Hand-over note after the visit to a firm that rents training equipment to technical colleges

They want an industrial robot training station: a guarded cell with a small six-axis arm, on which students wire the controls, commission the axes and then program real jobs. Colleges hire it by the term. Every week a new group wires it, makes mistakes, and runs the arm into things. We would build 100 a year.

**The arm**
- Carries 3 kg at the flange, tool included.
- Wrist centre reaches at least 500 mm. Every axis turns at 150°/s or more.
- Tool flange to ISO 9409-1-31.5-4-M5.
- Practice work: gripping, suction, following a curved path, and changing tools without help.

**The cell**
- At most 1.45 m wide, 1.3 m deep and 2.0 m high, with everything that sticks out. College double doors are 1.4 m clear.
- At most 300 kg. A pallet truck with 85 mm forks must go underneath.
- Students work on the control gear from above, with at least 450 mm of its depth clear of the worktop. Someone will lean on the front edge with 50 kg, and the cell must not tip.
- A cracked screen or panel is changed on site with hand keys in half an hour.

**Supply and safety**
- 220 V single phase, 2 kW. The room gives 6 bar air. Dry indoor use, IP20.
- Stops to category 3 of ISO 13849-1. A hand through the front must stop the arm before it is touched. In teach mode the tool stays at or below 250 mm/s.

**Money and making**
- Works cost: 18,000 euros a cell.
- We are a small machine builder. Tooling for the whole product may cost 25,000 euros, and two fitters build each cell by hand.

---

## What the rental term asks of the cell

Two loads set most sizes. The first is 3 kg on the arm at full stretch; I put its centre 80 mm ahead of the flange. The second is 50 kg on the front edge of the pulled-out control gear. Weekly rewiring also means that every device must be open to view and replaceable.

## Layout

| Choice | Taken | Alternative, and why it loses |
|---|---|---|
| Arm | Our own, from bought motors and reducers | A complete bought arm takes most of the 18,000 euros, and its closed controller hides the wiring that students must learn |
| Control gear | Drawer under the table | A 600 mm cabinet beside the 1,285 mm cell makes 1,885 mm; the limit is 1,450. On a fixed shelf the gear lies up to 570 mm back under the beams |
| Front | Light curtain | A door 946 mm wide swings through the student's place. It must replace the curtain all the same, see the check |
| Frame | Screwed slot profile | A welded frame needs a fixture, and a bent member can't be changed |

The frame is 1,200 × 1,100 × 1,800 mm with its corners cut by 105 mm. The pendant hangs on a cut corner, where it adds about 46 mm to the width.

## Table and drawer

The table is 12 mm 6061 plate of 1.2 m², so 1.2 × 0.012 × 2,700 = 39 kg. Steel of equal stiffness would be 8.3 mm thick and weigh 78 kg, which takes most of the mass in hand and leaves less thread for the arm's M10 bolts. Two 40 × 80 bearers run 140 mm in front of and behind the arm's centre. J2's peak of 157 N m pulls each of two bolts with 157 / 0.15 / 2 = 520 N.

The drawer is 920 × 570 mm and comes out 530 mm. Its side rails are 1,055 mm long, so 525 mm stays inside and carries the runners. Half of the lean, 245 N, acts 620 mm ahead of the first runner screw: 152 N m, or about 28 MPa in the 40 mm profile. The front group of three M4 screws takes 245 × 1,000 / 350 = 700 N. A lean on one corner about doubles these loads.

With the drawer out, about 220 kg of cell stands 0.5 m behind the front feet: 110 kg m. Against it work the drawer, 30 × 0.3, and the person, 50 × 0.585: together 38 kg m. It won't tip.

## Six axes and their torque

Links of 270 mm and √(302² + 70²) = 310 mm give 580 mm of reach. The parts beyond J2 are estimated at 13 kg, with their centre 0.325 m out. At full stretch J2 therefore holds 13 × 9.81 × 0.325 + 3 × 9.81 × 0.73 = 63 N m.

| Axis | Needs, N m | Reducer rated / peak | Motor × ratio | Brake × ratio |
|---|---|---|---|---|
| J1 | 43 (3.3 kg m² to 150°/s in 0.2 s) | 63 / 137 | 1.27 × 100 = 127 | 130 |
| J2 | 63 | 67 / 157 | 127 | 130 |
| J3 | 26 | 34 / 74 | 0.64 × 100 = 64 | 130 |
| J4 | 5 | 16 / 34 | 0.32 × 80 = 26 | 26 |
| J5 | 5 | 5.4 / 19 | 0.16 × 80 = 13 | 26 |
| J6 | 2.4 (load 80 mm off axis) | 3.7 / 12 | 0.16 × 50 = 8 | 16 |

Motor values are before losses. The 400 W motor's rated speed is 400 / 1.27 = 315 rad/s, or 3,010 rpm. At 100 to 1 that gives 180°/s, so the ratio can't go much higher.

All reducers are strain wave units with their own crossed roller output bearings. The lower arm hangs between J2's reducer and a thin ball bearing on the other side. Eight M6 screws on a 42 mm circle join it to the output: 157 / (8 × 0.021) = 935 N each, and friction holds 10,000 × 0.15 = 1,500 N at about 10 kN of preload.

J1's motor stands behind the joint, inside the base, and drives by belt. In line under the reducer it would block the hollow shaft that the harness needs. J3, J4 and J5 are belted too; J2 and J6 are direct.

Polyurethane buffers stop J2 and J3 just past their ranges. On J1 a screw head meets a sleeved pin.

## Materials and processes at 100 a year

| Pieces | Material | Process |
|---|---|---|
| Base, shoulder, lower arm, its support, elbow, forearm | A356 | Sand cast, machined |
| Wrist, motor plates, large pulleys, tool plate | 6061 | Milled |
| Swing plate, adapters, stub axle | 6061 | Turned, drilled |
| Two lower-arm covers | ABS | Injection moulded |
| Other arm covers | PA12 | Powder printed |
| Rails and posts | 6063 profile | Sawn, drilled or tapped |
| Shelf, lower panels, drawer plate | DC01 | Laser cut, powder coated |
| Screens; corner infills | Polycarbonate; acrylic | Routed; laser cut |

The tooling budget decides here. Dies for six castings would exceed it; patterns and core boxes suit this volume. A block for the lower arm would weigh 136 × 390 × 144 mm × 2.7 = 20.6 kg, most of it chips. The castings need draft, cores that can be supported, and walls of about 5 mm. The lower-arm covers are alike, so one aluminium mould makes 200 a year. The other covers are printed and need no tool.

## Bought parts

Motors with brakes and absolute encoders, reducers, belts, bearings, six-axis drive, controller, PLC, safety relays, brake selector, light curtain, 120 kg drawer slides, tool changer, gripper and suction cups. The motors total 1,200 W and the 24 V supply 240 W. At 2 kW the cell draws 9.1 A through a 16 A breaker.

## Leads and hoses

Thirteen leads and air lines form a bundle about 20 mm across and rise through a 25 mm acetal tube in J1. Seven go on through a 16 mm tube in J4. A clip in the base keeps J1's twist away from the sockets. The power and encoder plugs differ in size, so students can't swap them. Behind the drawer the leads hang in loops that follow its travel. The blue air tube comes up through the table's cable bush, as over the front edge it would keep a door from closing.

Stop buttons, enabling switch and curtain run in two channels to safety relays. These open the drive's torque-off inputs, the brake supply and two contactors.

## Building and service

The fitters screw the posts to their foot plates and slide the rails down the post slots. They tighten each end screw through its own 7 mm key hole. Shelf and table go in from above as the frame rises, before the top rails close it. Drawer and arm are built on the bench, the arm from the base outward with the harness drawn through each joint. Lower panels, screens and corner infills go on last, from outside, with four screws each and six in an infill.

## Check against the brief

| Target | Verdict |
|---|---|
| 1.45 × 1.3 × 2.0 m; 1.4 m door | Met: about 1,285 × 1,170 × 1,810 mm over pendant, switch, handles and screw heads |
| 300 kg | Estimated 250 kg; to be weighed |
| 85 mm forks | Met with 5 mm to spare: 90 mm under the plinth, 860 mm between the feet. The feet mustn't be levelled any lower |
| 3 kg | Not shown yet. With the centre 80 mm ahead of the flange J2 uses 63 of 67 N m and J5 5 of 5.4, on estimated masses. The parts have to be weighed, and the reducers enlarged if the margin goes. A part in the gripper sits about 150 mm ahead, where 3 kg overloads J5 with 6.5 N m: it needs a larger reducer, unless the firm, still to be asked, can use lighter parts. To be tested warm |
| 500 mm; 150°/s | Met: 580 mm; 180°/s on the slowest axes at rated motor speed. Their top speeds of 230 to 250°/s take up to 4,170 rpm and are to be tested |
| ISO flange | Met: four M5 on 31.5 mm, 20 mm H7 recess, 5 mm H7 pin hole |
| Practice work | Tracing met by stylus and waved surface. Gripping and suction met: the heavier workpiece weighs 2.3 N, the gripper's two jaws hold 2 × 42 × 0.15 = 13 N by friction, and one cup of a suction tool holds 11 N. Tool changes to be tested: the farthest tool leaves the rack at 578 of the 580 mm reach, so the rack must first move nearer to the arm |
| Gear 450 mm clear | Met: 530 mm |
| 50 kg lean | Tipping met; slides to be tested with the load at the edge |
| Weekly mistakes and crashes | Open. Fuses and a 30 mA breaker guard the wiring, but the drive's six motor plugs are alike and need coding. The brakes can load J3 with 130 N m against a peak of 74, J5 with 26 against 19 and J6 with 16 against 12: gentler braking and torque limits have to be worked out |
| Panel change in half an hour | Screens, lower panels and corner infills to be timed, above all the infill that carries buttons and pendant. Held in the posts' slots, an infill would leave upward and need 3.4 m of headroom, so each is screwed from outside to six blocks between the posts. The hole for the pendant's lead is open to the edge, so the lead stays connected |
| 220 V, 2 kW, 6 bar, IP20 | 220 V and 6 bar met by layout. Motors and 24 V supply take 1,440 W before losses; power to be measured. IP20 to be proved with a test finger at the drawer's terminals |
| Category 3 | Two channels from the stop devices to the drive; to be validated |
| Hand stops the arm first | Missed. The curved surface begins 98 mm behind the beams, 50 ms for a hand at 2 m/s. The lowest beam is about 88 mm above the table, so a flat hand passes below. The front needs a door in place of the curtain, down to the table and locked until the arm stands still. Its hinges, its lock and a two-channel signal that the arm stands still have to be worked out |
| 250 mm/s | Set in the controller alone, where a fault or a student can undo it. A safe speed monitor has to be worked out; to be tested |
| 18,000 and 25,000 euros | Not costed. Own arm, sand castings, printed covers and a single mould serve them; parts, tools and the two fitters' hours have to be priced before release |

Also unsolved: the top is open, and stretched upward the arm with its gripper reaches 1,180 + 580 + 225 = 1,985 mm, which is 185 mm above the frame. Only the controller's zone limits keep it inside. With a suction tool, which ends 386 mm from the wrist centre, it reaches 1,180 + 580 + 386 = 2,146 mm. The top needs a screen too, but on the top rails it would stand in the arm's way, and under the 2.0 m there is no room for one above the longest tool. Stops that hold the arm lower, or a screen that takes its blow, have to be worked out. All screens, the door and the acrylic corner infills have to be tested against the arm at full speed. The wrist axes have no hard stops, so a wrong limit can tear their leads; stops must be designed. A brake release for all joints at once would let the whole arm fall, so the button on the base frees only the joint that a selector in the drawer is set to. Even then the arm must be held, as J2 alone drops 13 kg and the load.

The model that follows still has the curtain in place of a door, and the open top. Both can hurt someone, and no cell is released until both are changed.

design.py (build123d, millimetres) builds the pieces and their assembly, and ends with product, the parts list, where each made piece names the folder of its shop programs. Part 1 of 6:

FILE: design.py
"""Electrical commissioning training station: a profile cell with a wiring drawer and a six-axis 3 kg arm."""

import math
from bisect import bisect
from functools import cache
from itertools import accumulate
from typing import NamedTuple

from build123d import *


# ================================================================ features that many pieces share

UP, DOWN = (Align.CENTER, Align.CENTER, Align.MIN), (Align.CENTER, Align.CENTER, Align.MAX)
WAYS = {"+X": (1, 0, 0), "-X": (-1, 0, 0), "+Y": (0, 1, 0), "-Y": (0, -1, 0), "+Z": (0, 0, 1), "-Z": (0, 0, -1)}
PITCH = {3: 0.5, 4: 0.7, 5: 0.8, 6: 1, 8: 1.25, 10: 1.5, 12: 1.75, 16: 2}
TAP_DRILL = {3: 2.5, 4: 3.3, 5: 4.2, 6: 5, 8: 6.8, 10: 8.5, 12: 10.2, 16: 14}
CLEARANCE = {3: 3.4, 4: 4.5, 5: 5.5, 6: 6.6, 8: 9, 10: 11}
RUN_OUT = 2.5  # pitches of drilled hole under a blind thread
LEAD = 0.5  # lead-in chamfer of bores and spigots
SLIP = 0.04  # play of a spigot in its bore
BOTH = (-1, 1)
FLIP = Rot(180, 0, 0)


def facing(way, x=0, y=0, z=0):
    """A place whose z axis points that way."""
    return Location(Plane((x, y, z), x_dir=(0, 1, 0) if way[1] == "X" else (1, 0, 0), z_dir=WAYS[way]))


def bolt_circle(at, pcd, count, start=0):
    return [at * Rot(0, 0, start + 360 * k / count) * Pos(pcd / 2, 0) for k in range(count)]


def corners(at, x, y):
    return [at * Pos(i * x, j * y) for i in BOTH for j in BOTH]


def raised(places, height):
    return [at * Pos(0, 0, height) for at in places]


def within(frame, places):
    return [frame * at for at in places]


def each(frames, places):
    return [frame * at for frame in frames for at in places]


class Holes(NamedTuple):
    """Like holes: their mouths, with z out of the metal. head is a counterbore (d, depth) or a countersink (d,)."""
    at: list
    d: float
    depth: float
    kind: str = "drill"
    blind: bool = False
    head: tuple = ()
    pitch: float = 0


def clear(at, screw, depth, head=()):
    return Holes(at, CLEARANCE[screw], depth, head=head)


def tapped(at, screw, depth, blind=False, pitch=0):
    return Holes(at, screw, depth, "tap", blind, pitch=pitch or PITCH[screw])


def reamed(at, d, depth, blind=False):
    return Holes(at, d, depth, "ream", blind)


def core_drill(holes):
    """Diameter and full depth of the drilled hole that is then tapped or reamed."""
    if holes.kind == "tap":
        return TAP_DRILL[holes.d] if holes.pitch == PITCH.get(holes.d) else holes.d - holes.pitch, holes.depth + RUN_OUT * holes.pitch * holes.blind
    return (round(holes.d - 0.2, 1), holes.depth + holes.blind) if holes.kind == "ream" else (holes.d, holes.depth)


def cut_holes(*patterns):
    for holes in patterns:
        with Locations(*holes.at):
            Cylinder(holes.d / 2, holes.depth, align=DOWN, mode=Mode.SUBTRACT)
            if holes.blind and holes.kind in ("tap", "ream"):
                d, depth = core_drill(holes)
                Cylinder(d / 2, depth, align=DOWN, mode=Mode.SUBTRACT)
            if len(holes.head) == 2:
                Cylinder(holes.head[0] / 2, holes.head[1], align=DOWN, mode=Mode.SUBTRACT)
            elif holes.head:
                Cone(0, holes.head[0] / 2, holes.head[0] / 2, align=DOWN, mode=Mode.SUBTRACT)


MARK = (3, 3)  # width and length of a zero mark


def zero_mark(at):
    """A half-round notch in a rim. Its twin lies across the joint, and both are in line when the axis is at zero"""
    return Holes([at], *MARK, "mill", True)


def revolved(profile, at=Location(), mode=Mode.ADD):
    """Revolves (radius, z) points about the z axis of a place."""
    with BuildPart(mode=Mode.PRIVATE) as round_body:
        with BuildSketch(Plane.XZ):
            with BuildLine():
                Polyline(*profile, close=True)
            make_face()
        revolve(axis=Axis.Z)
    add(at * round_body.part, mode=mode)


def disc(at, d, height, mode=Mode.ADD):
    """A cylinder that rises from a place, or sinks from it if its height is negative."""
    with Locations(*(at if isinstance(at, list) else [at])):
        Cylinder(d / 2, abs(height), align=UP if height > 0 else DOWN, mode=mode)


def bore(at, d, depth):
    """A seat with its lead-in."""
    revolved([(0, 0), (d / 2 + LEAD, 0), (d / 2, -LEAD), (d / 2, -depth), (0, -depth)], at, Mode.SUBTRACT)


def block(x0, x1, y0, y1, z0, z1, mode=Mode.ADD):
    with Locations(((x0 + x1) / 2, (y0 + y1) / 2, (z0 + z1) / 2)):
        Box(abs(x1 - x0), abs(y1 - y0), abs(z1 - z0), mode=mode)


def pad(at, length, width, radius, height, taper=0, mode=Mode.ADD):
    """A rounded rectangle, extruded from a place."""
    with BuildSketch(Plane(at), mode=Mode.PRIVATE) as outline:
        RectangleRounded(length, width, radius)
    extrude(outline.sketch, amount=height, taper=taper, mode=mode)


def slots(places, length, width, depth):
    with BuildSketch(*[Plane(at) for at in places], mode=Mode.PRIVATE) as outline:
        SlotCenterToCenter(length, width)
    extrude(outline.sketch, amount=-depth, mode=Mode.SUBTRACT)


# ---------------------------------------------------------------- sculpted bodies


def cross_section(x, y0, y1, z0, z1, n, slope):
    """The outline across X at x. n: 2 an ellipse, 6 nearly square. Both halves lean in from the middle by slope, the draft."""
    y, half, mid, edges = (y0 + y1) / 2, (y1 - y0) / 2, (z0 + z1) / 2, []
    for high in (z1 - mid, z0 - mid):
        lean = min(slope * abs(high), 0.6 * half)
        turns = [k * math.pi / 400 for k in range(401)]
        rise = [abs(math.sin(t)) ** (2 / n) if 0 < k < 400 else 0 for k, t in enumerate(turns)]
        fine = [Vector(x, y + (half - lean * r) * math.copysign(abs(math.cos(t)) ** (2 / n), math.cos(t)), mid + high * r) for t, r in zip(turns, rise)]
        run = [0, *accumulate((b - a).length for a, b in zip(fine, fine[1:]))]
        spots = [(bisect(run, s := run[-1] * k / 12) - 1, s) for k in range(1, 12)]
        points = [fine[0], *(fine[i] + (fine[i + 1] - fine[i]) * ((s - run[i]) / (run[i + 1] - run[i])) for i, s in spots), fine[-1]]
        ways = [Vector(0, -lean, way * high).normalized() * (run[-1] / 12) for way in (1, -1)]
        edges.append(Edge.make_spline(points, ways, parameters=list(range(13)), scale=False))
    return Wire(edges)


def evened(rows, count=22):
    """Rows at even steps, on curves that pass through the given ones and never overshoot them."""
    steps = [math.hypot(b[0] - a[0], max(abs(v - u) for u, v in zip(a[1:5], b[1:5]))) for a, b in zip(rows, rows[1:])]
    rates = [[(v - u) / h for u, v in zip(a, b)] for a, b, h in zip(rows, rows[1:], steps)]
    slopes = [rates[0], *([2 * p * q / (p + q) if p * q > 0 else 0 for p, q in zip(a, b)] for a, b in zip(rates, rates[1:])), rates[-1]]
    out = []
    for i in range(count):
        s, k = i * sum(steps) / (count - 1), 0
        while k < len(steps) - 1 and s > steps[k]:
            s, k = s - steps[k], k + 1
        t, h = s / steps[k], steps[k]
        out.append([(1 + 2 * t) * (1 - t) ** 2 * a + t * (1 - t) ** 2 * h * p + t * t * (3 - 2 * t) * b + t * t * (t - 1) * h * q for a, b, p, q in zip(rows[k], rows[k + 1], slopes[k], slopes[k + 1])])
    return out


def sculpted(rows, at=Plane.XY, draft=1.2):
    """A smooth solid along X through rows (x, y0, y1, z0, z1, n), drafted toward both ends of Z."""
    return Solid.make_loft([at * cross_section(*row, math.tan(math.radians(draft))) for row in evened(rows)])


def inset(rows, wall):
    """The rows of the room inside a wall."""
    near = [(rows[max(k - 1, 0)], rows[min(k + 1, len(rows) - 1)]) for k in range(len(rows))]
    return [(r[0], *(r[i] + wall * math.hypot(1, (b[i] - a[i]) / (b[0] - a[0])) * (1 if i % 2 else -1) for i in range(1, 5)), r[5]) for r, (a, b) in zip(rows, near)]


# ================================================================ standard parts

CAP_HEAD = {3: (5.5, 2.5), 4: (7, 3), 5: (8.5, 4), 6: (10, 5), 8: (13, 6), 10: (16, 8)}  # head, key
BUTTON_HEAD = {3: (5.7, 2), 4: (7.6, 2.5), 5: (9.5, 3), 6: (10.5, 4), 8: (14, 5)}
SUNK_HEAD = 2.24  # head of ISO 10642 over its thread


@cache
def make_screw(name):
    """ISO 4762, 7380, 10642 or 4026, by its name."""
    standard, size = name.split(" M")
    d, length = (int(v) for v in size.split("x"))
    r, tip = d / 2, min(0.12 * d, 0.6)
    head, key = (CAP_HEAD if standard == "ISO4762" else BUTTON_HEAD)[d]
    top = {
        "ISO4762": [(r, 0), (head / 2, 0), (head / 2, 0.9 * d), (0.45 * head, d), (0, d)],
        "ISO7380": [(r, 0), (head / 2, 0), (head / 2, 0.08 * d), (0.45 * head, 0.22 * d), (0.35 * head, 0.42 * d), (0.22 * head, 0.55 * d), (0, 0.55 * d)],
        "ISO10642": [(r, r - SUNK_HEAD * r), (SUNK_HEAD * r, 0), (0, 0)],
        "ISO4026": [(r, 0), (0, 0)],
    }[standard]
    with BuildPart() as screw:
        revolved([(0, -length), (r - tip, -length), (r, tip - length), *top])
        with BuildSketch(Plane.XY.offset(top[-1][1])):
            RegularPolygon((r if standard == "ISO4026" else key) / 2, 6, major_radius=False)
        extrude(amount=-0.4 * d, mode=Mode.SUBTRACT)
    return screw.part


@cache
def make_dowel(d, length):
    with BuildPart() as pin:
        Cylinder(d / 2, length, align=UP)
        chamfer(pin.edges().filter_by(GeomType.CIRCLE), 0.1 * d)
    return pin.part


@cache
def make_nut(d, across, height):
    with BuildPart() as nut:
        with BuildSketch():
            RegularPolygon(across / 2, 6, major_radius=False)
            Circle(d / 2, mode=Mode.SUBTRACT)
        extrude(amount=height)
    return nut.part


@cache
def make_sleeve(outer, inner, height):
    with BuildPart() as sleeve:
        with BuildSketch():
            Circle(outer / 2)
            Circle(inner / 2, mode=Mode.SUBTRACT)
        extrude(amount=height)
    return sleeve.part


CLINCH, CLINCH_HOLE = (7.9, 2, 0.9), 5.4  # self-clinching nut M4: its body, and the length of its shank


@cache
def make_turned(profile):
    """A round bought part, from (radius, z) points."""
    with BuildPart() as part:
        revolved(profile)
    return part.part


def make_clinch_nut():
    d, height, shank = CLINCH
    return make_turned(((2, -shank), (CLINCH_HOLE / 2, -shank), (CLINCH_HOLE / 2, 0), (d / 2, 0), (d / 2, height), (2, height)))


# P-clips by their bundle: from its middle to the screw, the rubber on the lower leg, and how far it goes round
P_CLIPS = {8: (14, 5, 280), 12: (15, 6.25, 288), 15: (16, 7.08, 292), 18: (17, 7.8, 296), 20: (18, 8.3, 298)}
P_CLIP_REACH = {d: sizes[0] for d, sizes in P_CLIPS.items()}
P_CLIP_BAND, P_CLIP_T, P_CLIP_LINER, P_CLIP_LEGS = 15, 1, 1.8, 2.2
TIE, TIE_HEAD, TIED_LEADS = (4.8, 1.3), (8, 7.9, 5.6), 5


def clip_loop(d):
    return Pos(0, 0, d / 2 + P_CLIP_LINER + P_CLIP_T)


@cache
def make_clip_band(d):
    """The bundle runs along y over the origin, and the screw stands on x."""
    r, bend, middle = d / 2 + P_CLIP_LINER + P_CLIP_T / 2, 1.5 + P_CLIP_T / 2, clip_loop(d).position.Z
    upper, end = P_CLIP_LEGS - P_CLIP_T / 2, P_CLIP_REACH[d] + P_CLIP_BAND / 2
    fall = math.degrees(math.asin((middle - upper - bend) / (r + bend)))
    x = (r + bend) * math.cos(math.radians(fall))
    with BuildPart() as band:
        with BuildLine(Plane.XZ) as path:
            Line((end, P_CLIP_T / 2), (0, P_CLIP_T / 2))
            CenterArc((0, middle), r, -90, -270 - fall)
            CenterArc((x, upper + bend), bend, 180 - fall, 90 + fall)
            Line((x, upper), (end, upper))
        with BuildSketch(Plane(facing("-X", end, 0, P_CLIP_T / 2))):
            Rectangle(P_CLIP_BAND, P_CLIP_T)
        sweep(path=path.line)
        disc(Pos(P_CLIP_REACH[d], 0), 6.4, P_CLIP_LEGS, Mode.SUBTRACT)
        fillet(band.edges().filter_by(Axis.Z).group_by(Axis.X)[-1], 0.4 * P_CLIP_BAND)
    return band.part


@cache
def make_clip_liner(d):
    _, run, arc = P_CLIPS[d]
    with BuildPart() as liner:
        with BuildSketch(Plane.YZ) as channel:
            with Locations((0, (P_CLIP_T + P_CLIP_LINER - 0.8) / 2)):
                Rectangle(P_CLIP_BAND + 2.4, P_CLIP_T + P_CLIP_LINER + 0.8)
            with Locations((0, P_CLIP_T / 2)):
                Rectangle(P_CLIP_BAND + 0.1, P_CLIP_T + 0.1, mode=Mode.SUBTRACT)
            with Locations((0, -0.5)):
                Rectangle(P_CLIP_BAND - 4, 1.2, mode=Mode.SUBTRACT)
        extrude(amount=run)
        revolve(channel.sketch, axis=Axis(clip_loop(d).position, WAYS["+Y"]), revolution_arc=arc)
        split(bisect_by=Plane.XY)
    return liner.part


@cache
def make_cable_tie(square):
    """Drawn round a motor, with the leads on its +y side."""
    (width, t), bundle = TIE, TIED_LEADS
    with BuildPart() as tie:
        with BuildSketch():
            with Locations((0, bundle / 2)):
                RectangleRounded(square + 2 * t, square + bundle + 2 * t, 3 + t)
                RectangleRounded(square, square + bundle, 3, mode=Mode.SUBTRACT)
        extrude(amount=width / 2, both=True)
        with Locations((square / 2, 0)):
            Box(*TIE_HEAD[::-1], align=(Align.MIN, Align.CENTER, Align.CENTER))
    return tie.part


class Bearing(NamedTuple):
    """Its inner ring is pressed on first. The outer one slides into its seat, so that no force of fitting crosses the balls."""
    bore: float
    outer: float
    width: float
    press: float
    play: float

    @property
    def shaft(self):
        return self.bore + self.press

    @property
    def housing(self):
        return self.outer + self.play


@cache
def make_bearing_ring(bearing, outer):
    pitch, gap = (bearing.bore + bearing.outer) / 4, 0.15
    r0, r1 = (pitch + gap, bearing.outer / 2) if outer else (bearing.bore / 2, pitch - gap)
    with BuildPart() as ring:
        with BuildSketch(Plane.XZ) as section:
            with Locations(((r0 + r1) / 2, bearing.width / 2)):
                Rectangle(r1 - r0, bearing.width)
            chamfer(section.vertices(), 0.3)
        revolve(axis=Axis.Z)
    return ring.part


# ================================================================ bought drive units


class Motor(NamedTuple):
    """AC servo with brake and absolute encoder. Its flange face is z = 0, its shaft points up, and its sockets lie on its +y side."""
    watts: int
    torque: float
    brake_torque: float
    square: float
    flange: float
    pilot: float
    pcd: float
    screw: int
    shaft: float
    shaft_length: float
    stator: float
    brake: float
    encoder: float
    grams: int

    @property
    def length(self):
        return self.stator + self.brake + self.encoder


MOTOR_400 = Motor(400, 1.27, 1.3, 60, 7, 50, 70, 5, 14, 30, 62, 28, 18, 1500)
MOTOR_200 = Motor(200, 0.64, 1.3, 60, 7, 50, 70, 5, 14, 30, 44, 28, 18, 1100)
MOTOR_100 = Motor(100, 0.32, 0.32, 40, 5, 30, 46, 4, 8, 25, 56, 26, 18, 620)
MOTOR_50 = Motor(50, 0.16, 0.32, 40, 5, 30, 46, 4, 8, 20, 36, 26, 18, 460)
MOTOR_PILOT = 2.5  # height of the pilot
KEY = {8: (3, 1.2), 14: (5, 2)}  # width and height over the shaft, DIN 6885
AIR_GAP = 0.4
MOTOR_PLUGS, PLUG_T, PLUG_NOSE, PLUG_BARB = {"Motor plug": (-6, 12), "Encoder plug": (6, 10)}, 7.5, (4.4, 6), 0.4  # place and width; the widths key them


def motor_screws(motor, at=Location()):
    """Four screws on the large frames, two on the small ones."""
    return bolt_circle(at, motor.pcd, 4 if motor.square == 60 else 2, 45)


def motor_socket(motor, plug):
    """In the brake's rear face. The plug lies in a step of the encoder's cap, inside the motor's outline."""
    return Pos(MOTOR_PLUGS[plug][0], (motor.square - PLUG_T) / 2, -motor.stator - motor.brake)


def plug_nose(at, plug, play, mode):
    (t, length), half = PLUG_NOSE, MOTOR_PLUGS[plug][1] / 2 - 1.5
    with BuildSketch(Plane.YZ, mode=Mode.PRIVATE) as nose:
        Polygon((t / 2 + play, 0), (t / 2 + play, length + play), (-t / 2 - play, length + play), (-t / 2 - PLUG_BARB - play, length - 2), (-t / 2 - PLUG_BARB - play, length - 2.3 - play),
                (-t / 2 - play, length - 2.3 - play), (-t / 2 - play, 0), align=None)
    extrude(at * nose.sketch, amount=half + play, both=True, mode=mode)


@cache
def make_motor_plug(plug):
    with BuildPart() as body:
        pad(Location(), MOTOR_PLUGS[plug][1] - 0.2, PLUG_T - 0.2, 1, -MOTOR_50.encoder)
        plug_nose(Location(), plug, 0, Mode.ADD)
    return body.part


def motor_body(motor, top, length):
    with BuildSketch(Plane.XY.offset(top), mode=Mode.PRIVATE) as outline:
        Rectangle(motor.square, motor.square)
        with PolarLocations(motor.pcd / 2 + 5, 4, 45):  # reliefs for the screws
            SlotCenterToCenter(10, CAP_HEAD[motor.screw][0] + 1, mode=Mode.SUBTRACT)
    extrude(outline.sketch, amount=-length)


@cache
def make_motor_stator(motor):
    with BuildPart() as stator:
        with BuildSketch():
            Rectangle(motor.square, motor.square)
            Circle(motor.pcd / 2 + motor.screw - 0.2, mode=Mode.INTERSECT)
        extrude(amount=-motor.flange)
        motor_body(motor, -motor.flange, motor.stator - motor.flange)
        disc(Location(), motor.pilot - SLIP, MOTOR_PILOT)
        disc(Pos(0, 0, -motor.flange), 0.56 * motor.square + 2 * AIR_GAP, motor.flange - motor.stator, Mode.SUBTRACT)
        Hole(motor.shaft / 2 + 0.03)
        cut_holes(clear(bolt_circle(Location(), motor.pcd, 4, 45), motor.screw, motor.flange))
    return stator.part


@cache
def make_motor_brake(motor):
    with BuildPart() as brake:
        motor_body(motor, -motor.stator, motor.brake)
        Hole(motor.shaft / 2 + 0.03)
        for plug in MOTOR_PLUGS:
            plug_nose(motor_socket(motor, plug), plug, 0.05, Mode.SUBTRACT)
    return brake.part


@cache
def make_motor_encoder(motor):
    with BuildPart() as encoder:
        motor_body(motor, -motor.stator - motor.brake, motor.encoder)
        disc(Pos(0, 0, -motor.stator - motor.brake), 0.55 * motor.square, 5 - motor.encoder, Mode.SUBTRACT)
        block(-motor.square, motor.square, motor.square / 2 - PLUG_T, motor.square, -motor.length, 0, Mode.SUBTRACT)
    return encoder.part


def keyed_shaft(d, start, end, key_from):
    width, height = KEY[d]
    disc(Pos(0, 0, start), d, end - start)
    block(0, d / 2 + height, -width / 2, width / 2, key_from, end - 1)


def keyed_bore(d):
    width, height = KEY[d]
    Hole(d / 2)
    block(0, d / 2 + height + 0.2, -width / 2, width / 2, -100, 100, Mode.SUBTRACT)


@cache
def make_motor_rotor(motor):
    with BuildPart() as rotor:
        keyed_shaft(motor.shaft, -motor.stator - motor.brake - 6, motor.shaft_length, motor.shaft_length / 2)
        disc(Pos(0, 0, -motor.flange - 1), 0.56 * motor.square, motor.flange + 2 - motor.stator)  # magnets
        disc(Pos(0, 0, -motor.stator - motor.brake - 4), 0.5 * motor.square, -2)  # code disc
    return rotor.part


class HollowUnit(NamedTuple):
    """Strain wave unit with a hollow input. Its flange seats on z = 0, the output looks up and the input down."""
    size: int
    ratio: int
    rated: float
    peak: float
    flange: float
    flange_t: float
    pcd: float
    screw: int
    body: float
    depth: float
    out_z: float
    length: float
    bore: float
    shaft: float
    out_d: float
    out_pcd: float
    out_count: int
    out_screw: int
    in_d: float
    in_pcd: float
    grams: tuple

    @property
    def in_z(self):
        return self.out_z + 1 - self.length


J1_UNIT = HollowUnit(25, 80, 63, 137, 115, 9, 102, 4, 90, 27.5, 21, 55.5, 29, 35, 76, 57, 12, 4, 42, 35.5, (1428, 420, 200))
J3_UNIT = HollowUnit(20, 80, 34, 74, 95, 8, 84, 3, 74, 25.5, 19, 51.5, 21, 26, 62, 46, 8, 4, 34, 27.5, (938, 276, 120))
J4_UNIT = HollowUnit(17, 50, 16, 34, 84, 7, 74, 3, 64, 28.5, 20, 56.5, 19, 24, 54, 40, 12, 3, 32, 25.5, (680, 200, 120))
OUTPUT_PROUD, OUTPUT_PILOT = 3, 2  # an output stands proud of its housing, and the link is recessed over it


def flange_screws(unit, at=Location()):
    return bolt_circle(at, unit.pcd, 12)


def output_screws(unit, at=Location()):
    return bolt_circle(at, unit.out_pcd, unit.out_count)


def input_screws(unit, at=Location()):
    return bolt_circle(at, unit.in_pcd, 6)


def output_threads(unit):
    return tapped(output_screws(unit, Pos(0, 0, unit.out_z)), unit.out_screw, 2.25 * unit.out_screw)


def input_threads(unit):
    return tapped(input_screws(unit, Pos(0, 0, unit.in_z) * FLIP), 3, 5)


@cache
def make_hollow_housing(unit):
    with BuildPart() as housing:
        disc(Pos(0, 0, -unit.depth), unit.body - SLIP, unit.depth + unit.out_z - OUTPUT_PROUD)
        chamfer(housing.edges().filter_by(GeomType.CIRCLE), 0.8)
        disc(Location(), unit.flange, unit.flange_t)
        cut_holes(clear(flange_screws(unit, Pos(0, 0, unit.flange_t)), unit.screw, unit.flange_t))
        disc(Pos(0, 0, 2), unit.out_d + 0.1, unit.out_z, Mode.SUBTRACT)  # the output turns in here, on crossed rollers
        Hole(unit.shaft / 2 + 0.05)
    return housing.part


@cache
def make_hollow_output(unit):
    with BuildPart() as output:
        disc(Pos(0, 0, 2.1), unit.out_d - SLIP, unit.out_z - 2.1)
        chamfer(output.edges().filter_by(GeomType.CIRCLE), 0.3)
        cut_holes(output_threads(unit))
        Hole(unit.shaft / 2 + 0.45)
    return output.part


@cache
def make_hollow_input(unit):
    with BuildPart() as shaft:
        disc(Pos(0, 0, unit.in_z), unit.shaft, unit.length)
        disc(Pos(0, 0, unit.in_z), unit.in_d - SLIP, -unit.depth - 0.1 - unit.in_z)
        cut_holes(input_threads(unit))
        Hole(unit.bore / 2)
    return shaft.part


class CupUnit(NamedTuple):
    """Strain wave unit whose wave generator sits on a motor's or a pulley's shaft. z = 0 is its seat, and the output looks up."""
    size: int
    ratio: int
    rated: float
    peak: float
    outline: tuple  # of the housing, (radius, z) from below
    pcd: float
    count: int
    screw: int
    screw_z: tuple  # from where the heads bear to the flange's other face
    cup: float
    cup_z: tuple
    out_d: float
    out_z: float
    out_pcd: float
    out_count: int
    out_screw: int
    shaft: float
    grams: tuple

    @property
    def radius(self):
        return max(self.outline)[0]


J2_UNIT = CupUnit(25, 100, 67, 157, ((33.48, -3), (33.48, 0), (53.5, 0), (53.5, 18), (43, 18), (43, 41)), 96, 8, 5, (18, 0), 62, (4, 20), 63, 44, 42, 8, 6, 14, (900, 440, 160))
J5_UNIT = CupUnit(14, 80, 5.4, 19, ((34, -4.5), (34, 0), (27.48, 0), (27.48, 8)), 61, 6, 3, (-4.5, 0), 35, (-3, 3), 36, 13, 22, 6, 3, 8, (190, 90, 35))  # the flat kind, which is sold without input bearings
J6_UNIT = CupUnit(14, 50, 3.7, 12, ((19.98, -1.2), (19.98, 0), (27.5, 0), (27.5, 23)), 48, 4, 3, (19, 0), 35, (5, 15), 36, 25, 13, 6, 3, 8, (220, 90, 40))
WAVE_HUB = {14: 26, 8: 16}  # hub of a wave generator, by its bore
WAVE_SCREW = 3  # height of its set screw over the unit's seat
J5_NOSE_BEARING, J5_INPUT_BEARING = Bearing(5, 11, 5, 0.006, 0.02), Bearing(8, 16, 5, 0.006, 0.02)  # 685 in the output, and 688 in the cap
PIN, PIN_LENGTH, J6_PIN_AT, J6_PIN_DEPTH = 4, 14, (-14, 0), 5  # the dowel that shares the torque of J6 with the screws


def cup_screws(unit, at=Location()):
    return bolt_circle(at, unit.pcd, unit.count)


def cup_threads(unit):
    return tapped(output_screws(unit, Pos(0, 0, unit.out_z)), unit.out_screw, 2.5 * unit.out_screw)


@cache
def make_cup_housing(unit):
    low, high = unit.outline[0][1], unit.outline[-1][1]
    with BuildPart() as housing:
        revolved([(unit.out_d / 2 + 0.05, low), *unit.outline, (unit.out_d / 2 + 0.05, high)])
        disc(cup_screws(unit, Pos(0, 0, low)), CLEARANCE[unit.screw], high - low, Mode.SUBTRACT)
        if unit is J6_UNIT:
            disc(cup_screws(unit, Pos(0, 0, unit.screw_z[0])), CAP_HEAD[unit.screw][0] + 0.3, high, Mode.SUBTRACT)
    return housing.part


@cache
def make_cup_output(unit):
    r, (mouth, floor) = unit.cup / 2, unit.cup_z
    with BuildPart() as output:
        revolved([(0, floor), (r - 0.5, floor), (r - 0.5, mouth), (r, mouth), (r, floor), (unit.out_d / 2 - SLIP / 2, floor), (unit.out_d / 2 - SLIP / 2, unit.out_z - 0.3), (unit.out_d / 2 - 0.3, unit.out_z), (0, unit.out_z)])
        cut_holes(cup_threads(unit))
        if unit is J5_UNIT:
            disc(Pos(0, 0, floor), J5_NOSE_BEARING.housing, J5_NOSE_BEARING.width + 0.2, Mode.SUBTRACT)
            disc(Pos(0, 0, floor), J5_NOSE_BEARING.outer - 2, J5_NOSE_BEARING.width + 1.5, Mode.SUBTRACT)
        if unit is J6_UNIT:
            disc(Pos(*J6_PIN_AT, unit.out_z), PIN + 0.02, -J6_PIN_DEPTH - 0.5, Mode.SUBTRACT)
    return output.part


def wave_thread(unit):
    """The set screw lies a quarter turn from the key."""
    return tapped([facing("+Y", 0, WAVE_HUB[unit.shaft] / 2, WAVE_SCREW)], 4 if unit.shaft == 14 else 3, (WAVE_HUB[unit.shaft] - unit.shaft) / 2 + 1)


@cache
def make_wave_generator(unit):
    with BuildPart() as wave:
        disc(Pos(0, 0, -2), WAVE_HUB[unit.shaft], 9)
        disc(Pos(0, 0, 7), unit.cup - 1.2, unit.cup_z[1] - 7.5)
        keyed_bore(unit.shaft)
        cut_holes(wave_thread(unit))
    return wave.part


J5_WAVE = (J5_UNIT.cup_z[0], J5_UNIT.cup_z[1] - 0.5)


@cache
def make_j5_wave_generator():
    with BuildPart() as wave:
        disc(Pos(0, 0, J5_WAVE[0]), J5_UNIT.cup - 1.2, J5_WAVE[1] - J5_WAVE[0])
        Hole(J5_UNIT.shaft / 2)
    return wave.part


# The input of J5, about the unit's seat: a shaft that runs between two bearings, and a cap that closes the unit's grease
J5_CAP_T, J5_CAP_HUB, J5_CAP_SPIGOT, J5_CAP_LIP = 3, (24, 7), 1.2, 1
J5_BACK = J5_UNIT.screw_z[0]
J5_INPUT_BEARING_Z, J5_NOSE_BEARING_Z = J5_BACK - J5_CAP_HUB[1] + J5_CAP_LIP, J5_UNIT.cup_z[1] + 0.1
J5_SHAFT_END, J5_SHAFT_FLAT, J5_SHAFT_PRESS = -21.5, (0.5, 8), 0.03
J5_SHAFT_STEPS = [(J5_UNIT.shaft - 0.02, J5_INPUT_BEARING_Z), (J5_INPUT_BEARING.shaft, J5_INPUT_BEARING_Z + J5_INPUT_BEARING.width), (10, J5_WAVE[0]), (J5_UNIT.shaft + J5_SHAFT_PRESS, J5_WAVE[1]),
                  (6.5, J5_NOSE_BEARING_Z), (J5_NOSE_BEARING.shaft, J5_NOSE_BEARING_Z + J5_NOSE_BEARING.width)]  # each diameter, and where it ends
J5_CAP_OUTER = [((J5_UNIT.out_d + 0.1 - SLIP) / 2 - 0.3, J5_BACK + J5_CAP_SPIGOT), ((J5_UNIT.out_d + 0.1 - SLIP) / 2, J5_BACK + J5_CAP_SPIGOT - 0.3), ((J5_UNIT.out_d + 0.1 - SLIP) / 2, J5_BACK), (J5_UNIT.radius, J5_BACK),
                (J5_UNIT.radius, J5_BACK - J5_CAP_T), (J5_CAP_HUB[0] / 2, J5_BACK - J5_CAP_T), (J5_CAP_HUB[0] / 2, J5_BACK - J5_CAP_HUB[1])]
J5_CAP_INNER = [(J5_INPUT_BEARING.outer / 2 - 1, J5_BACK - J5_CAP_HUB[1]), (J5_INPUT_BEARING.outer / 2 - 1, J5_INPUT_BEARING_Z), (J5_INPUT_BEARING.housing / 2, J5_INPUT_BEARING_Z),
                (J5_INPUT_BEARING.housing / 2, J5_BACK + J5_CAP_SPIGOT - LEAD), (J5_INPUT_BEARING.housing / 2 + LEAD, J5_BACK + J5_CAP_SPIGOT)]
J5_CAP_HOLES = clear([at * FLIP for at in cup_screws(J5_UNIT, Pos(0, 0, J5_BACK - J5_CAP_T))], J5_UNIT.screw, J5_CAP_T)


def j5_shaft_section():
    starts = [J5_SHAFT_END, *(end for _, end in J5_SHAFT_STEPS)]
    (r0, z0), *steps, (r1, z1) = [(d / 2, z) for (d, end), start in zip(J5_SHAFT_STEPS, starts) for z in (start, end)]
    ramp = (r0, J5_INPUT_BEARING_Z - 1)  # it leads the bearing onto its seat
    return [(0, z0), (r0 - 0.3, z0), (r0, z0 + 0.3), ramp, *steps[1:], (r1, z1 - 0.3), (r1 - 0.3, z1), (0, z1)]


@cache
def make_j5_input_shaft():
    (depth, length), r = J5_SHAFT_FLAT, J5_UNIT.shaft / 2
    with BuildPart() as shaft:
        revolved(j5_shaft_section())
        block(-r, r, -r, depth - r, J5_SHAFT_END, J5_SHAFT_END + length, Mode.SUBTRACT)
    return shaft.part


@cache
def make_j5_input_cap():
    with BuildPart() as cap:
        revolved(J5_CAP_OUTER + J5_CAP_INNER)
        cut_holes(J5_CAP_HOLES)
    return cap.part


# ---------------------------------------------------------------- toothed belts

# pitch: line over the tips, back over the line, groove width, groove depth, tooth (half width at its root, at its tip, height)
HTD = {3: (0.38, 0.8, 2, 1.25, (0.95, 0.45, 1.05)), 5: (0.57, 1.1, 3.2, 2.2, (1.5, 0.7, 1.85))}
HTD_TIP = {3: 0.3, 5: 0.5}  # radius between a groove and the tips
PULLEY_FLANGE = 1


class Belt(NamedTuple):
    """Its origin is the middle of the reducer's pulley, and the motor's pulley lies along x."""
    pitch: int
    width: float
    teeth: int
    driven: int
    driver: int
    hub: float  # length of the hub of the motor's pulley

    def radius(self, teeth):
        return teeth * self.pitch / (2 * math.pi)

    def tips(self, teeth):
        return self.radius(teeth) - HTD[self.pitch][0]

    @property
    def centres(self):
        r1, r2, span = self.radius(self.driven), self.radius(self.driver), self.teeth * self.pitch / 2
        for _ in range(20):
            lean = math.asin((r1 - r2) / span)
            span = (self.teeth * self.pitch - r1 * (math.pi + 2 * lean) - r2 * (math.pi - 2 * lean)) / (2 * math.cos(lean))
        return span

    def point(self, s, h):
        """s along the loop, clockwise from the top of the driven pulley, and h outside the pitch line."""
        r1, r2, span = self.radius(self.driven), self.radius(self.driver), self.centres
        lean = math.asin((r1 - r2) / span)
        run, wrap = span * math.cos(lean), r2 * (math.pi - 2 * lean)
        if s < run:
            return (r1 + h) * math.sin(lean) + s * math.cos(lean), (r1 + h) * math.cos(lean) - s * math.sin(lean)
        if s < run + wrap:
            turn = math.pi / 2 - lean - (s - run) / r2
            return span + (r2 + h) * math.cos(turn), (r2 + h) * math.sin(turn)
        if s < 2 * run + wrap:
            return span + (r2 + h) * math.sin(lean) - (s - run - wrap) * math.cos(lean), -(r2 + h) * math.cos(lean) - (s - run - wrap) * math.sin(lean)
        turn = lean - math.pi / 2 - (s - 2 * run - wrap) / r1
        return (r1 + h) * math.cos(turn), (r1 + h) * math.sin(turn)

    def pulley(self, driver):
        """The place of a pulley, turned so that a groove meets a tooth."""
        middles = [self.point((k + 0.5) * self.pitch, 0) for k in range(self.teeth)]
        (x, y), centre = (max(middles), self.centres) if driver else (min(middles), 0)
        return Location((centre, 0, 0), (0, 0, math.degrees(math.atan2(y, x - centre))))

    @property
    def face(self):
        return self.width + 1.5


J1_BELT = Belt(5, 9, 84, 35, 28, 8)
J3_BELT = Belt(5, 9, 84, 30, 24, 8)
J4_BELT = Belt(3, 9, 69, 48, 30, 6)
J5_BELT = Belt(3, 6, 89, 24, 24, 5)


@cache
def make_belt(belt):
    land, back, _, _, (root, tip, height) = HTD[belt.pitch]
    tooth = ((-root, 0.04 - land), (-tip, -land - height), (tip, -land - height), (root, 0.04 - land))
    with BuildPart() as loop:
        with BuildSketch():
            with BuildLine():
                upper = [belt.point(s, back) for s in (0, math.sqrt(belt.centres**2 - (belt.radius(belt.driven) - belt.radius(belt.driver)) ** 2))]
                lower = [(x, -y) for x, y in upper]
                Line(*upper)
                ThreePointArc(upper[1], (belt.centres + belt.radius(belt.driver) + back, 0), lower[1])
                Line(*lower)
                ThreePointArc(lower[0], (-belt.radius(belt.driven) - back, 0), upper[0])
            make_face()
            Polygon(*[belt.point((k + 0.5) * belt.pitch + s, h) for k in range(belt.teeth) for s, h in tooth][::-1], align=None, mode=Mode.SUBTRACT)
        extrude(amount=belt.width / 2, both=True)
    return loop.part


def grooves(belt, teeth, at=Location()):
    _, _, width, depth, _ = HTD[belt.pitch]
    return bolt_circle(at, 2 * (belt.tips(teeth) - depth) + width, teeth), width


def toothed(belt, teeth):
    places, width = grooves(belt, teeth)
    with BuildSketch() as wheel:
        Circle(belt.tips(teeth))
        with Locations(*places):
            Circle(width / 2, mode=Mode.SUBTRACT)
        fillet(wheel.vertices().filter_by(lambda v: abs(math.hypot(v.X, v.Y) - belt.tips(teeth)) < 0.001), HTD_TIP[belt.pitch])
    return wheel.sketch


def pulley_thread(belt, shaft):
    return tapped([facing("+Y", 0, WAVE_HUB[shaft] / 2, -belt.face / 2 - PULLEY_FLANGE - belt.hub / 2)], 4 if shaft == 14 else 3, (WAVE_HUB[shaft] - shaft) / 2 + 1)


def flanged(belt, teeth):
    """About the middle of its teeth."""
    extrude(toothed(belt, teeth), amount=belt.face / 2, both=True)
    disc([Pos(0, 0, belt.face / 2), Pos(0, 0, -belt.face / 2 - PULLEY_FLANGE)], 2 * belt.tips(teeth) + 4, PULLEY_FLANGE)


@cache
def make_motor_pulley(belt, shaft):
    """Its hub lies below."""
    with BuildPart() as pulley:
        flanged(belt, belt.driver)
        disc(Pos(0, 0, -belt.face / 2 - PULLEY_FLANGE), WAVE_HUB[shaft], -belt.hub)
        keyed_bore(shaft)
        cut_holes(pulley_thread(belt, shaft))
    return pulley.part


J5_PULLEY_THREAD = tapped([facing("+Y", y=J5_BELT.tips(J5_BELT.driven))], 3, J5_BELT.tips(J5_BELT.driven) - J5_UNIT.shaft / 2 + 1)


@cache
def make_j5_pulley():
    """It has no hub: the set screw lies under the teeth. The belt slides onto it from the side, and the flanges of the motor's pulley guide it."""
    half = J5_BELT.face / 2 + PULLEY_FLANGE
    with BuildPart() as pulley:
        extrude(toothed(J5_BELT, J5_BELT.driven), amount=half, both=True)
        for side in (Location(), FLIP):
            bore(side * Pos(0, 0, half), J5_UNIT.shaft, half)
        cut_holes(J5_PULLEY_THREAD)
    return pulley.part


# ---------------------------------------------------------------- pulleys on the reducers' inputs

PULLEY_WIDTH, PULLEY_PILOT, PULLEY_WEB = 13, 2, 4
PULLEY_SEAT = PULLEY_WIDTH / 2 - PULLEY_PILOT  # the face on the input's end, over the middle of the teeth


def pulley_holes(unit):
    return clear(input_screws(unit, Pos(0, 0, PULLEY_SEAT - PULLEY_WEB) * FLIP), 3, PULLEY_WEB)


def input_pulley(belt, unit):
    with BuildPart() as pulley:
        extrude(toothed(belt, belt.driven), amount=PULLEY_WIDTH / 2, both=True)
        bore(Pos(0, 0, PULLEY_WIDTH / 2), unit.in_d, PULLEY_PILOT)
        bore(Pos(0, 0, -PULLEY_WIDTH / 2) * FLIP, unit.in_d + 1, PULLEY_WIDTH - PULLEY_PILOT - PULLEY_WEB)
        Hole(unit.bore / 2)
        cut_holes(pulley_holes(unit))
    return pulley.part


@cache
def make_j1_pulley():
    return input_pulley(J1_BELT, J1_UNIT)


@cache
def make_j3_pulley():
    return input_pulley(J3_BELT, J3_UNIT)


@cache
def make_j4_pulley():
    return input_pulley(J4_BELT, J4_UNIT)


# ================================================================ the arm: x forward, y toward the side of the reducers, z up

J2_HEIGHT, LOWER_ARM, ELBOW_RISE, FOREARM, FLANGE_REACH = 290, 270, 70, 302, 72
CAST_WALL, COVER_WALL, DRAFT, POCKET_DRAFT = 5, 2.5, 1.2, 2
COVER_LUG, COVER_BOSS, COVER_SINK = 4, 10, 6.5  # plastic under a cover screw's head, its boss and its counterbore
DOWEL, DOWEL_LENGTH, DOWEL_DEPTH = 5, 12, 7

# ---------------------------------------------------------------- base, about the middle of its foot

FOOT, FOOT_T, FOOT_BOLTS, FOOT_WASHER = 180, 16, 150, (20, 10.5, 2)
BASE_D, BASE_H, BASE_BORE = 172, 150, 160
BOX_REAR, BOX_HALF, BOX_ROOM = -197, 55, (-191, 46)
J1_SEAT, DECK_UNDER, DECK_TOP = 75, 63, 72
J1_MOTOR_X, J1_PLATE_Z, PLATE_T = -J1_BELT.centres, 52, 6
LEDGE_T, LEDGE_IN, LEDGE_X = 8, 29, (-166, -96)
J1_SLOTS, TENSION = (22, 37), 4
BASE_CLIP_D, BASE_CLIP_X, BASE_CLIP_Y, BASE_CLIP_Z = 18, -85, -36, 26  # the P-clip that grips the harness on the fixed side of J1, and its screw's seat
CLIP_LUG_W, CLIP_LUG_T, CLIP_LUG_R, CLIP_LUG_ROOT = 16, 10, 7, 2
STOP_R, STOP_Z, STOP_COLUMN = 70, 136, (28, 22, 10.9)
J1_STOP, J1_BUFFER = (10, 32, 18), (17, 9.7, 13)  # the fixed pin with its depth, and its sleeve
WINDOW, WINDOW_Z, REAR_SCREWS = (56, 124, 8), 75, (33, 60)
RELEASE_X, RELEASE_Z, RELEASE_BUTTON = -174, 95, (18, 9, 16)  # the brake release: its head, height and thread
BASE_COVER_SCREWS = [Pos(x, s * y, BASE_H) for x, y in ((-184, 39), (-89, 42)) for s in BOTH]

FOOT_HOLES = clear(corners(Pos(0, 0, FOOT_T), FOOT_BOLTS / 2, FOOT_BOLTS / 2), 10, FOOT_T)
FOOT_DOWELS, GUIDE_RUN = [facing("-Z", 60, s * 79) * Rot(0, 0, 90) for s in BOTH], 2  # a guide hole and a guide slot
GUIDE_HOLE = reamed(FOOT_DOWELS[:1], DOWEL, DOWEL_DEPTH, True)
J1_SEAT_HOLES = tapped(flange_screws(J1_UNIT, facing("-Z", z=DECK_UNDER)), J1_UNIT.screw, J1_SEAT - DECK_UNDER)
J1_LEDGE_HOLES = tapped(corners(facing("-Z", J1_MOTOR_X, 0, J1_PLATE_Z - LEDGE_T), *J1_SLOTS), 5, LEDGE_T)
BASE_CLIP_HOLE = tapped([facing("-Z", BASE_CLIP_X, BASE_CLIP_Y, BASE_CLIP_Z)], 6, CLIP_LUG_T)
J1_STOP_HOLE = reamed([Pos(-STOP_R, 0, STOP_Z)], J1_STOP[0] - 0.02, J1_STOP[2], True)
RELEASE_HOLE = tapped([facing("+Y", RELEASE_X, BOX_HALF - RELEASE_Z * math.tan(math.radians(DRAFT)), RELEASE_Z) * Rot(DRAFT, 0, 0)], 12, 8, pitch=1)
FIXTURE_HOLES = clear(bolt_circle(Pos(0, 0, DECK_TOP), 2 * STOP_R, 4, 45), 6, DECK_TOP - DECK_UNDER)  # the casting is screwed to its fixture through the deck
BASE_MARK = zero_mark(Pos(0, -BASE_D / 2, BASE_H))
BASE_COVER_HOLES = tapped(BASE_COVER_SCREWS, 3, 8, True)
REAR_HOLES = tapped(corners(facing("-X", BOX_REAR, 0, WINDOW_Z), *REAR_SCREWS), 4, BOX_ROOM[0] - BOX_REAR)


@cache
def base_outside():
    with BuildPart() as outside:
        with BuildSketch() as plan:
            Circle(BASE_D / 2 + BASE_H * math.tan(math.radians(DRAFT)))
            with Locations((BOX_REAR / 2 - 2.5, 0)):
                RectangleRounded(5 - BOX_REAR, 2 * BOX_HALF, 16)
            fillet([v for v in plan.vertices() if -100 < v.X < 0 and abs(abs(v.Y) - BOX_HALF) < 0.1], 10)
        extrude(amount=BASE_H, taper=DRAFT)
        pad(Location(), FOOT, FOOT, 14, FOOT_T, 2)
    return outside.part


@cache
def base_room():
    rear, half = BOX_ROOM
    with BuildPart() as room:
        pad(Pos((rear - 60) / 2, 0), -rear - 60, 2 * half, 8, BASE_H)
        disc(Pos(0, 0, DECK_UNDER), BASE_D, BASE_H, Mode.SUBTRACT)
        disc(Location(), BASE_BORE + 4, DECK_UNDER)
        disc(Pos(0, 0, DECK_TOP), BASE_BORE, BASE_H - DECK_TOP)
        disc(Pos(0, 0, DECK_TOP), J1_UNIT.flange + 1, J1_SEAT - DECK_TOP, Mode.SUBTRACT)
        pad(Pos(-STOP_R - 5, 0, DECK_TOP), *STOP_COLUMN, STOP_Z - DECK_TOP, mode=Mode.SUBTRACT)
        for s in BOTH:
            block(*LEDGE_X, s * LEDGE_IN, s * half, J1_PLATE_Z - LEDGE_T, J1_PLATE_Z, Mode.SUBTRACT)
        for at in BASE_COVER_SCREWS:  # lugs in the corners
            pad(at * Pos(math.copysign(4, at.position.X + 140), math.copysign(4, at.position.Y)), 18, 18, 5, -14, mode=Mode.SUBTRACT)
        pad(Pos(BASE_CLIP_X, -half, BASE_CLIP_Z), CLIP_LUG_W, 2 * (half - LEDGE_IN), CLIP_LUG_R, CLIP_LUG_T, mode=Mode.SUBTRACT)
        fillet(room.edges(Select.LAST).group_by(Axis.Y)[0], CLIP_LUG_ROOT)
    return room.part


@cache
def make_base():
    with BuildPart() as base:
        add(base_outside())
        add(base_room(), mode=Mode.SUBTRACT)
        block(BOX_REAR - 10, BOX_REAR, -BOX_HALF, BOX_HALF, 0, BASE_H, Mode.SUBTRACT)
        pad(facing("-X", BOX_REAR, 0, WINDOW_Z), *WINDOW, BOX_REAR - BOX_ROOM[0], mode=Mode.SUBTRACT)
        bore(Pos(0, 0, J1_SEAT), J1_UNIT.body, J1_SEAT - DECK_UNDER)
        slots(FOOT_DOWELS[1:], GUIDE_RUN, DOWEL + SLIP, DOWEL_DEPTH)
        cut_holes(FOOT_HOLES, GUIDE_HOLE, J1_SEAT_HOLES, J1_LEDGE_HOLES, BASE_CLIP_HOLE, J1_STOP_HOLE, BASE_COVER_HOLES, REAR_HOLES, RELEASE_HOLE, FIXTURE_HOLES, BASE_MARK)
    return base.part


BASE_COVER_H = 22


@cache
def make_base_cover():
    half = BOX_HALF - BASE_H * math.tan(math.radians(DRAFT))
    with BuildPart() as cover:
        for wall, mode in ((0, Mode.ADD), (COVER_WALL, Mode.SUBTRACT)):
            with BuildPart(mode=mode) as hood:
                pad(Pos(BOX_REAR / 2, 0, BASE_H), -BOX_REAR - 2 * wall, 2 * (half - wall), 13 - wall, BASE_COVER_H - wall)
                fillet(hood.edges().group_by(Axis.Z)[-1], 10 - wall)
                disc(Pos(0, 0, BASE_H), BASE_D + 6 + 2 * wall, BASE_COVER_H, Mode.SUBTRACT)
        for at in BASE_COVER_SCREWS:
            pad(at * Pos(math.copysign(1.5, at.position.X + 140), math.copysign(2, at.position.Y)), COVER_BOSS + 3, COVER_BOSS + 4, 4.9, BASE_COVER_H - 6)
        disc(Pos(0, 0, BASE_H), BASE_D + 6, BASE_COVER_H, Mode.SUBTRACT)
        cover_holes(BASE_COVER_SCREWS)
    return cover.part


def cover_holes(places, mode=Mode.SUBTRACT):
    for at in places:
        revolved([(0, 0), (CLEARANCE[3] / 2, 0), (CLEARANCE[3] / 2, COVER_LUG), (COVER_SINK / 2, COVER_LUG), (COVER_SINK / 2 + 1, COVER_LUG + 60), (0, COVER_LUG + 60)], at, mode)


def plate_threads(motor, t):
    return tapped([at * FLIP for at in motor_screws(motor)], motor.screw, t)


def motor_plate(motor, size, t, slot_places, slot_screw):
    """The motor seats on z = 0, and the plate lies on its shaft's side."""
    with BuildPart() as plate:
        pad(Location(), *size, t)
        bore(FLIP, motor.pilot, t)
        cut_holes(plate_threads(motor, t))
        slots(raised(slot_places, t), TENSION, CLEARANCE[slot_screw], t)
    return plate.part


J1_PLATE, J1_PLATE_SLOTS = (64, 86, 4), corners(Location(), *J1_SLOTS)


@cache
def make_j1_motor_plate():
    return motor_plate(MOTOR_400, J1_PLATE, PLATE_T, J1_PLATE_SLOTS, 5)


class Connector(NamedTuple):
    """A round panel socket and its angled plug."""
    thread: int
    flange: float
    nose: float
    plug: float
    gland: float


POWER, SIGNAL = Connector(42, 48, 38, 45, 26), Connector(24, 30, 22, 27, 20)  # two sizes of shell, so that neither plug fits the other's socket
REAR_PLATE, REAR_PLATE_T = (76, 140, 4), 3
SOCKET_AT = {POWER: Pos(0, -36), SIGNAL: Pos(-10, 6)}
AIR_INLET = Holes([Pos(19, y, REAR_PLATE_T) for y in (-3, 13)], 10.3, REAR_PLATE_T)
BATTERY_BOARD, BATTERY_BOARD_AT, BATTERY_BOARD_HOLES, BOARD_T, STANDOFF = (50, 38, 2), 41, (21, 15), 1.6, (4.2, 8)
BOARD_HOLE, BATTERY_PLUG, CELL_HOLDER_HOLES = 3.2, 14.5, 17
STANDOFF_HOLES = reamed(corners(Pos(0, BATTERY_BOARD_AT, REAR_PLATE_T), *BATTERY_BOARD_HOLES), STANDOFF[0], REAR_PLATE_T)


@cache
def make_connector_plate():
    with BuildPart() as plate:
        pad(Location(), *REAR_PLATE, REAR_PLATE_T)
        disc(corners(Location(), *REAR_SCREWS), CLEARANCE[4], REAR_PLATE_T, Mode.SUBTRACT)
        for connector, at in SOCKET_AT.items():
            disc(at, connector.thread + 0.3, REAR_PLATE_T, Mode.SUBTRACT)
        cut_holes(AIR_INLET, STANDOFF_HOLES)
    return plate.part


def bare_board(size, holes):
    with BuildPart() as board:
        pad(Location(), *size, BOARD_T)
        disc(corners(Location(), *holes), BOARD_HOLE, BOARD_T, Mode.SUBTRACT)
    return board.part


@cache
def make_battery_board():
    with BuildPart() as board:
        add(bare_board(BATTERY_BOARD, BATTERY_BOARD_HOLES))
        disc([Pos(s * CELL_HOLDER_HOLES / 2, 0) for s in BOTH], BOARD_HOLE, BOARD_T, Mode.SUBTRACT)
    return board.part


# ---------------------------------------------------------------- swing plate, about the face on the J1 output

J1_OUT = J1_SEAT + J1_UNIT.out_z
SWING_UNDER, SWING_TOP = BASE_H + 1 - J1_OUT, BASE_H + 12 - J1_OUT
SWING_HUB, SWING_BORE, SWING_FLOOR, SWING_SPIGOT, SPIGOT_H = 82, 68, 8, 100, 3
J1_TUBE, J4_TUBE = (28, 25, 34, 77), (18, 16, 30, 70)  # outside, bore, collar, length
SHOULDER_SCREWS = [(s * 65, t * 23) for s in BOTH for t in BOTH] + [(0, s * 69) for s in BOTH]
SHOULDER_DOWEL = (-45, 45)
SWING_CHAMFER = 5  # lets the lower arm run past its range into the buffer

SWING_OUTPUT_HOLES = clear(output_screws(J1_UNIT, FLIP), J1_UNIT.out_screw, SWING_FLOOR)
SWING_SHOULDER_HOLES = tapped([facing("-Z", x, y, SWING_UNDER) for x, y in SHOULDER_SCREWS], 6, SWING_TOP - SWING_UNDER)
SWING_DOWEL = reamed([facing("-Z", *SHOULDER_DOWEL, SWING_UNDER)], DOWEL, SWING_TOP - SWING_UNDER)
SWING_STOP = tapped([facing("-Z", STOP_R, 0, SWING_UNDER)], 8, SWING_TOP - SWING_UNDER)  # the head of this screw meets the sleeve in the base
SWING_MARK = zero_mark(facing("-Z", 0, -BASE_D / 2, SWING_UNDER))

SWING_OUTER = [(SWING_HUB / 2 - LEAD, -OUTPUT_PILOT), (SWING_HUB / 2, LEAD - OUTPUT_PILOT), (SWING_HUB / 2, SWING_UNDER - 4), (SWING_HUB / 2 + 4, SWING_UNDER), (BASE_D / 2 - LEAD, SWING_UNDER), (BASE_D / 2, SWING_UNDER + LEAD),
               (BASE_D / 2, SWING_TOP - SWING_CHAMFER), (BASE_D / 2 - SWING_CHAMFER, SWING_TOP)]
SWING_UPPER = [((SWING_SPIGOT - SLIP) / 2, SWING_TOP), ((SWING_SPIGOT - SLIP) / 2, SWING_TOP + SPIGOT_H - LEAD), ((SWING_SPIGOT - SLIP) / 2 - LEAD, SWING_TOP + SPIGOT_H)]
SWING_INNER = [(SWING_BORE / 2 + 3, SWING_TOP + SPIGOT_H), (SWING_BORE / 2, SWING_TOP), (SWING_BORE / 2, SWING_FLOOR), (J1_TUBE[0] / 2 + LEAD, SWING_FLOOR), (J1_TUBE[0] / 2, SWING_FLOOR - LEAD)]
SWING_RECESS = [(J1_TUBE[0] / 2, 2), (J1_UNIT.shaft / 2 + 1.5, 2), (J1_UNIT.shaft / 2 + 1.5, 0), (J1_UNIT.out_d / 2, 0), (J1_UNIT.out_d / 2, LEAD - OUTPUT_PILOT), (J1_UNIT.out_d / 2 + LEAD, -OUTPUT_PILOT)]


@cache
def make_swing_plate():
    with BuildPart() as plate:
        revolved(SWING_OUTER + SWING_UPPER + SWING_INNER + SWING_RECESS)
        cut_holes(SWING_OUTPUT_HOLES, SWING_SHOULDER_HOLES, SWING_DOWEL, SWING_STOP, SWING_MARK)
    return plate.part


TUBE_PRESS = 0.09
J1_TUBE_OUTER = [(J1_TUBE[0] / 2 - 0.6, -J1_TUBE[3]), (J1_TUBE[0] / 2 - 0.3, 0.3 - J1_TUBE[3]), (J1_TUBE[0] / 2 - 0.3, -7), ((J1_TUBE[0] + TUBE_PRESS) / 2, -6), ((J1_TUBE[0] + TUBE_PRESS) / 2, 0), (J1_TUBE[2] / 2, 0), (J1_TUBE[2] / 2, 3)]
J4_TUBE_OUTER = [(J4_TUBE[0] / 2 - 0.3, -J4_TUBE[3]), (J4_TUBE[0] / 2, 0.3 - J4_TUBE[3]), (J4_TUBE[0] / 2, 2), (J4_TUBE[2] / 2 - 0.4, 2), ((J4_TUBE[2] + TUBE_PRESS) / 2, 3), ((J4_TUBE[2] + TUBE_PRESS) / 2, 8),
                 (J4_TUBE[2] / 2 + 1, 8), (J4_TUBE[2] / 2 + 1, 9.5)]


def tube_section(outer, inner):
    return [(inner / 2, outer[0][1]), *outer, (inner / 2 + 1, outer[-1][1]), (inner / 2, outer[-1][1] - 1)]


def cable_tube(outer, inner):
    with BuildPart() as tube:
        revolved(tube_section(outer, inner))
    return tube.part


@cache
def make_j1_cable_tube():
    return cable_tube(J1_TUBE_OUTER, J1_TUBE[1])


@cache
def make_j4_cable_tube():
    return cable_tube(J4_TUBE_OUTER, J4_TUBE[1])


# ---------------------------------------------------------------- shoulder, about J2

JOINT_HALF, ARM_IN = 52, 54  # half the width of shoulder and elbow, and the inner faces of the lower arm
SHOULDER_D, SHOULDER_FOOT = 124, J1_OUT + SWING_TOP - J2_HEIGHT
SHOULDER_ROWS = [(SHOULDER_FOOT, -81, 81, -81, 81, 2), (-124, -78, 78, -78, 78, 2), (-118, -73, 73, -74, 74, 2), (-110, -65, 65, -67, 67, 2.1), (-100, -56, 56, -59, 59, 2.5),
                 (-86, -51, 51, -52, 52, 3.3), (-65, -50, 50, -51, 51, 4), (-35, -49, 49, -53, 53, 4), (0, -48, 48, -54, 54, 4)]
SHOULDER_ROOM_ROWS = [(SHOULDER_FOOT - 1, -47, 47, -47, 47, 2), (-105, -46, 46, -47, 47, 2.3), (-86, -45, 45, -46, 46, 3), (-65, -45, 45, -46, 46, 3.6), (-10, -43, 43, -48, 48, 3.6)]
UPRIGHT = Plane((0, 0, 0), x_dir=(0, 0, 1), z_dir=(1, 0, 0))
J2_SEAT, J2_RING, J2_PILOT, J2_POCKET = 26, 14, 84, 108
J2_BEARING, J3_BEARING, J5_BEARING = Bearing(101.6, 114.3, 6.35, 0.015, 0.03), Bearing(65, 85, 10, 0.012, 0.03), Bearing(45, 58, 7, 0.012, 0.025)
BEARING_Y, J2_SPIGOT_BORE = -56, 88
NOTCH, NOTCH_Z, NOTCH_IN = (18, 30, 3.5), SHOULDER_FOOT + 8, 6.5
STOP_GUSSET, STOP_GUSSET_W = [(-40, -25.5), (-72.5, -46.2), (-71, -52), (-40, -86)], 26  # takes the rear buffer of J2, between the foot's screws

J2_SEAT_HOLES = tapped(cup_screws(J2_UNIT, facing("+Y", y=J2_SEAT) * Rot(0, 0, 22.5)), J2_UNIT.screw, J2_SEAT - J2_RING)
SHOULDER_MARK = zero_mark(facing("+Y", -SHOULDER_D / 2, JOINT_HALF))
SHOULDER_FOOT_HOLES = clear([facing("-Z", x, y, SHOULDER_FOOT) for x, y in SHOULDER_SCREWS], 6, NOTCH_Z - SHOULDER_FOOT)
SHOULDER_FOOT_DOWEL = reamed([facing("-Z", *SHOULDER_DOWEL, SHOULDER_FOOT)], DOWEL, DOWEL_DEPTH, True)
SHOULDER_NOTCHES = [facing("+X" if x > 0 else "-X", x - math.copysign(NOTCH_IN, x), y, NOTCH_Z + NOTCH[1] / 2) if x else facing("+Y" if y > 0 else "-Y", x, y - math.copysign(NOTCH_IN, y), NOTCH_Z + NOTCH[1] / 2)
                    for x, y in SHOULDER_SCREWS]


def spigot(bearing):
    """The seat of a bearing on the left of a joint, as (radius, distance from the joint's face)."""
    r, step = bearing.shaft / 2, -BEARING_Y - JOINT_HALF
    return [(0, 0), (r + 2.5, 0), (r + 2.5, step), (r, step), (r, step + bearing.width - LEAD), (r - LEAD, step + bearing.width), (0, step + bearing.width)]


def barrel(d):
    r = d / 2
    revolved([(0, -JOINT_HALF), (r - 1.5, -JOINT_HALF), (r - 0.5, 2 - JOINT_HALF), (r + 0.6, 0), (r - 0.5, JOINT_HALF - 2), (r - 1.5, JOINT_HALF), (0, JOINT_HALF)], facing("+Y"))


def stop_gusset():
    (root, top), *_, (_, bottom) = STOP_GUSSET
    with BuildPart(mode=Mode.PRIVATE) as gusset:
        with BuildSketch(Plane.XZ):
            Polygon(*STOP_GUSSET, align=None)
        extrude(amount=STOP_GUSSET_W, both=True)
        pad(facing("-X", root, 0, (top + bottom) / 2), STOP_GUSSET_W, top - bottom + 10, 3, 40, POCKET_DRAFT, Mode.INTERSECT)
    add(gusset.part)


@cache
def shoulder_outside():
    with BuildPart() as outside:
        add(sculpted(SHOULDER_ROWS, UPRIGHT, 0.8))
        disc(facing("+Y", y=-JOINT_HALF), SHOULDER_D, 2 * JOINT_HALF)
        stop_gusset()
    return outside.part
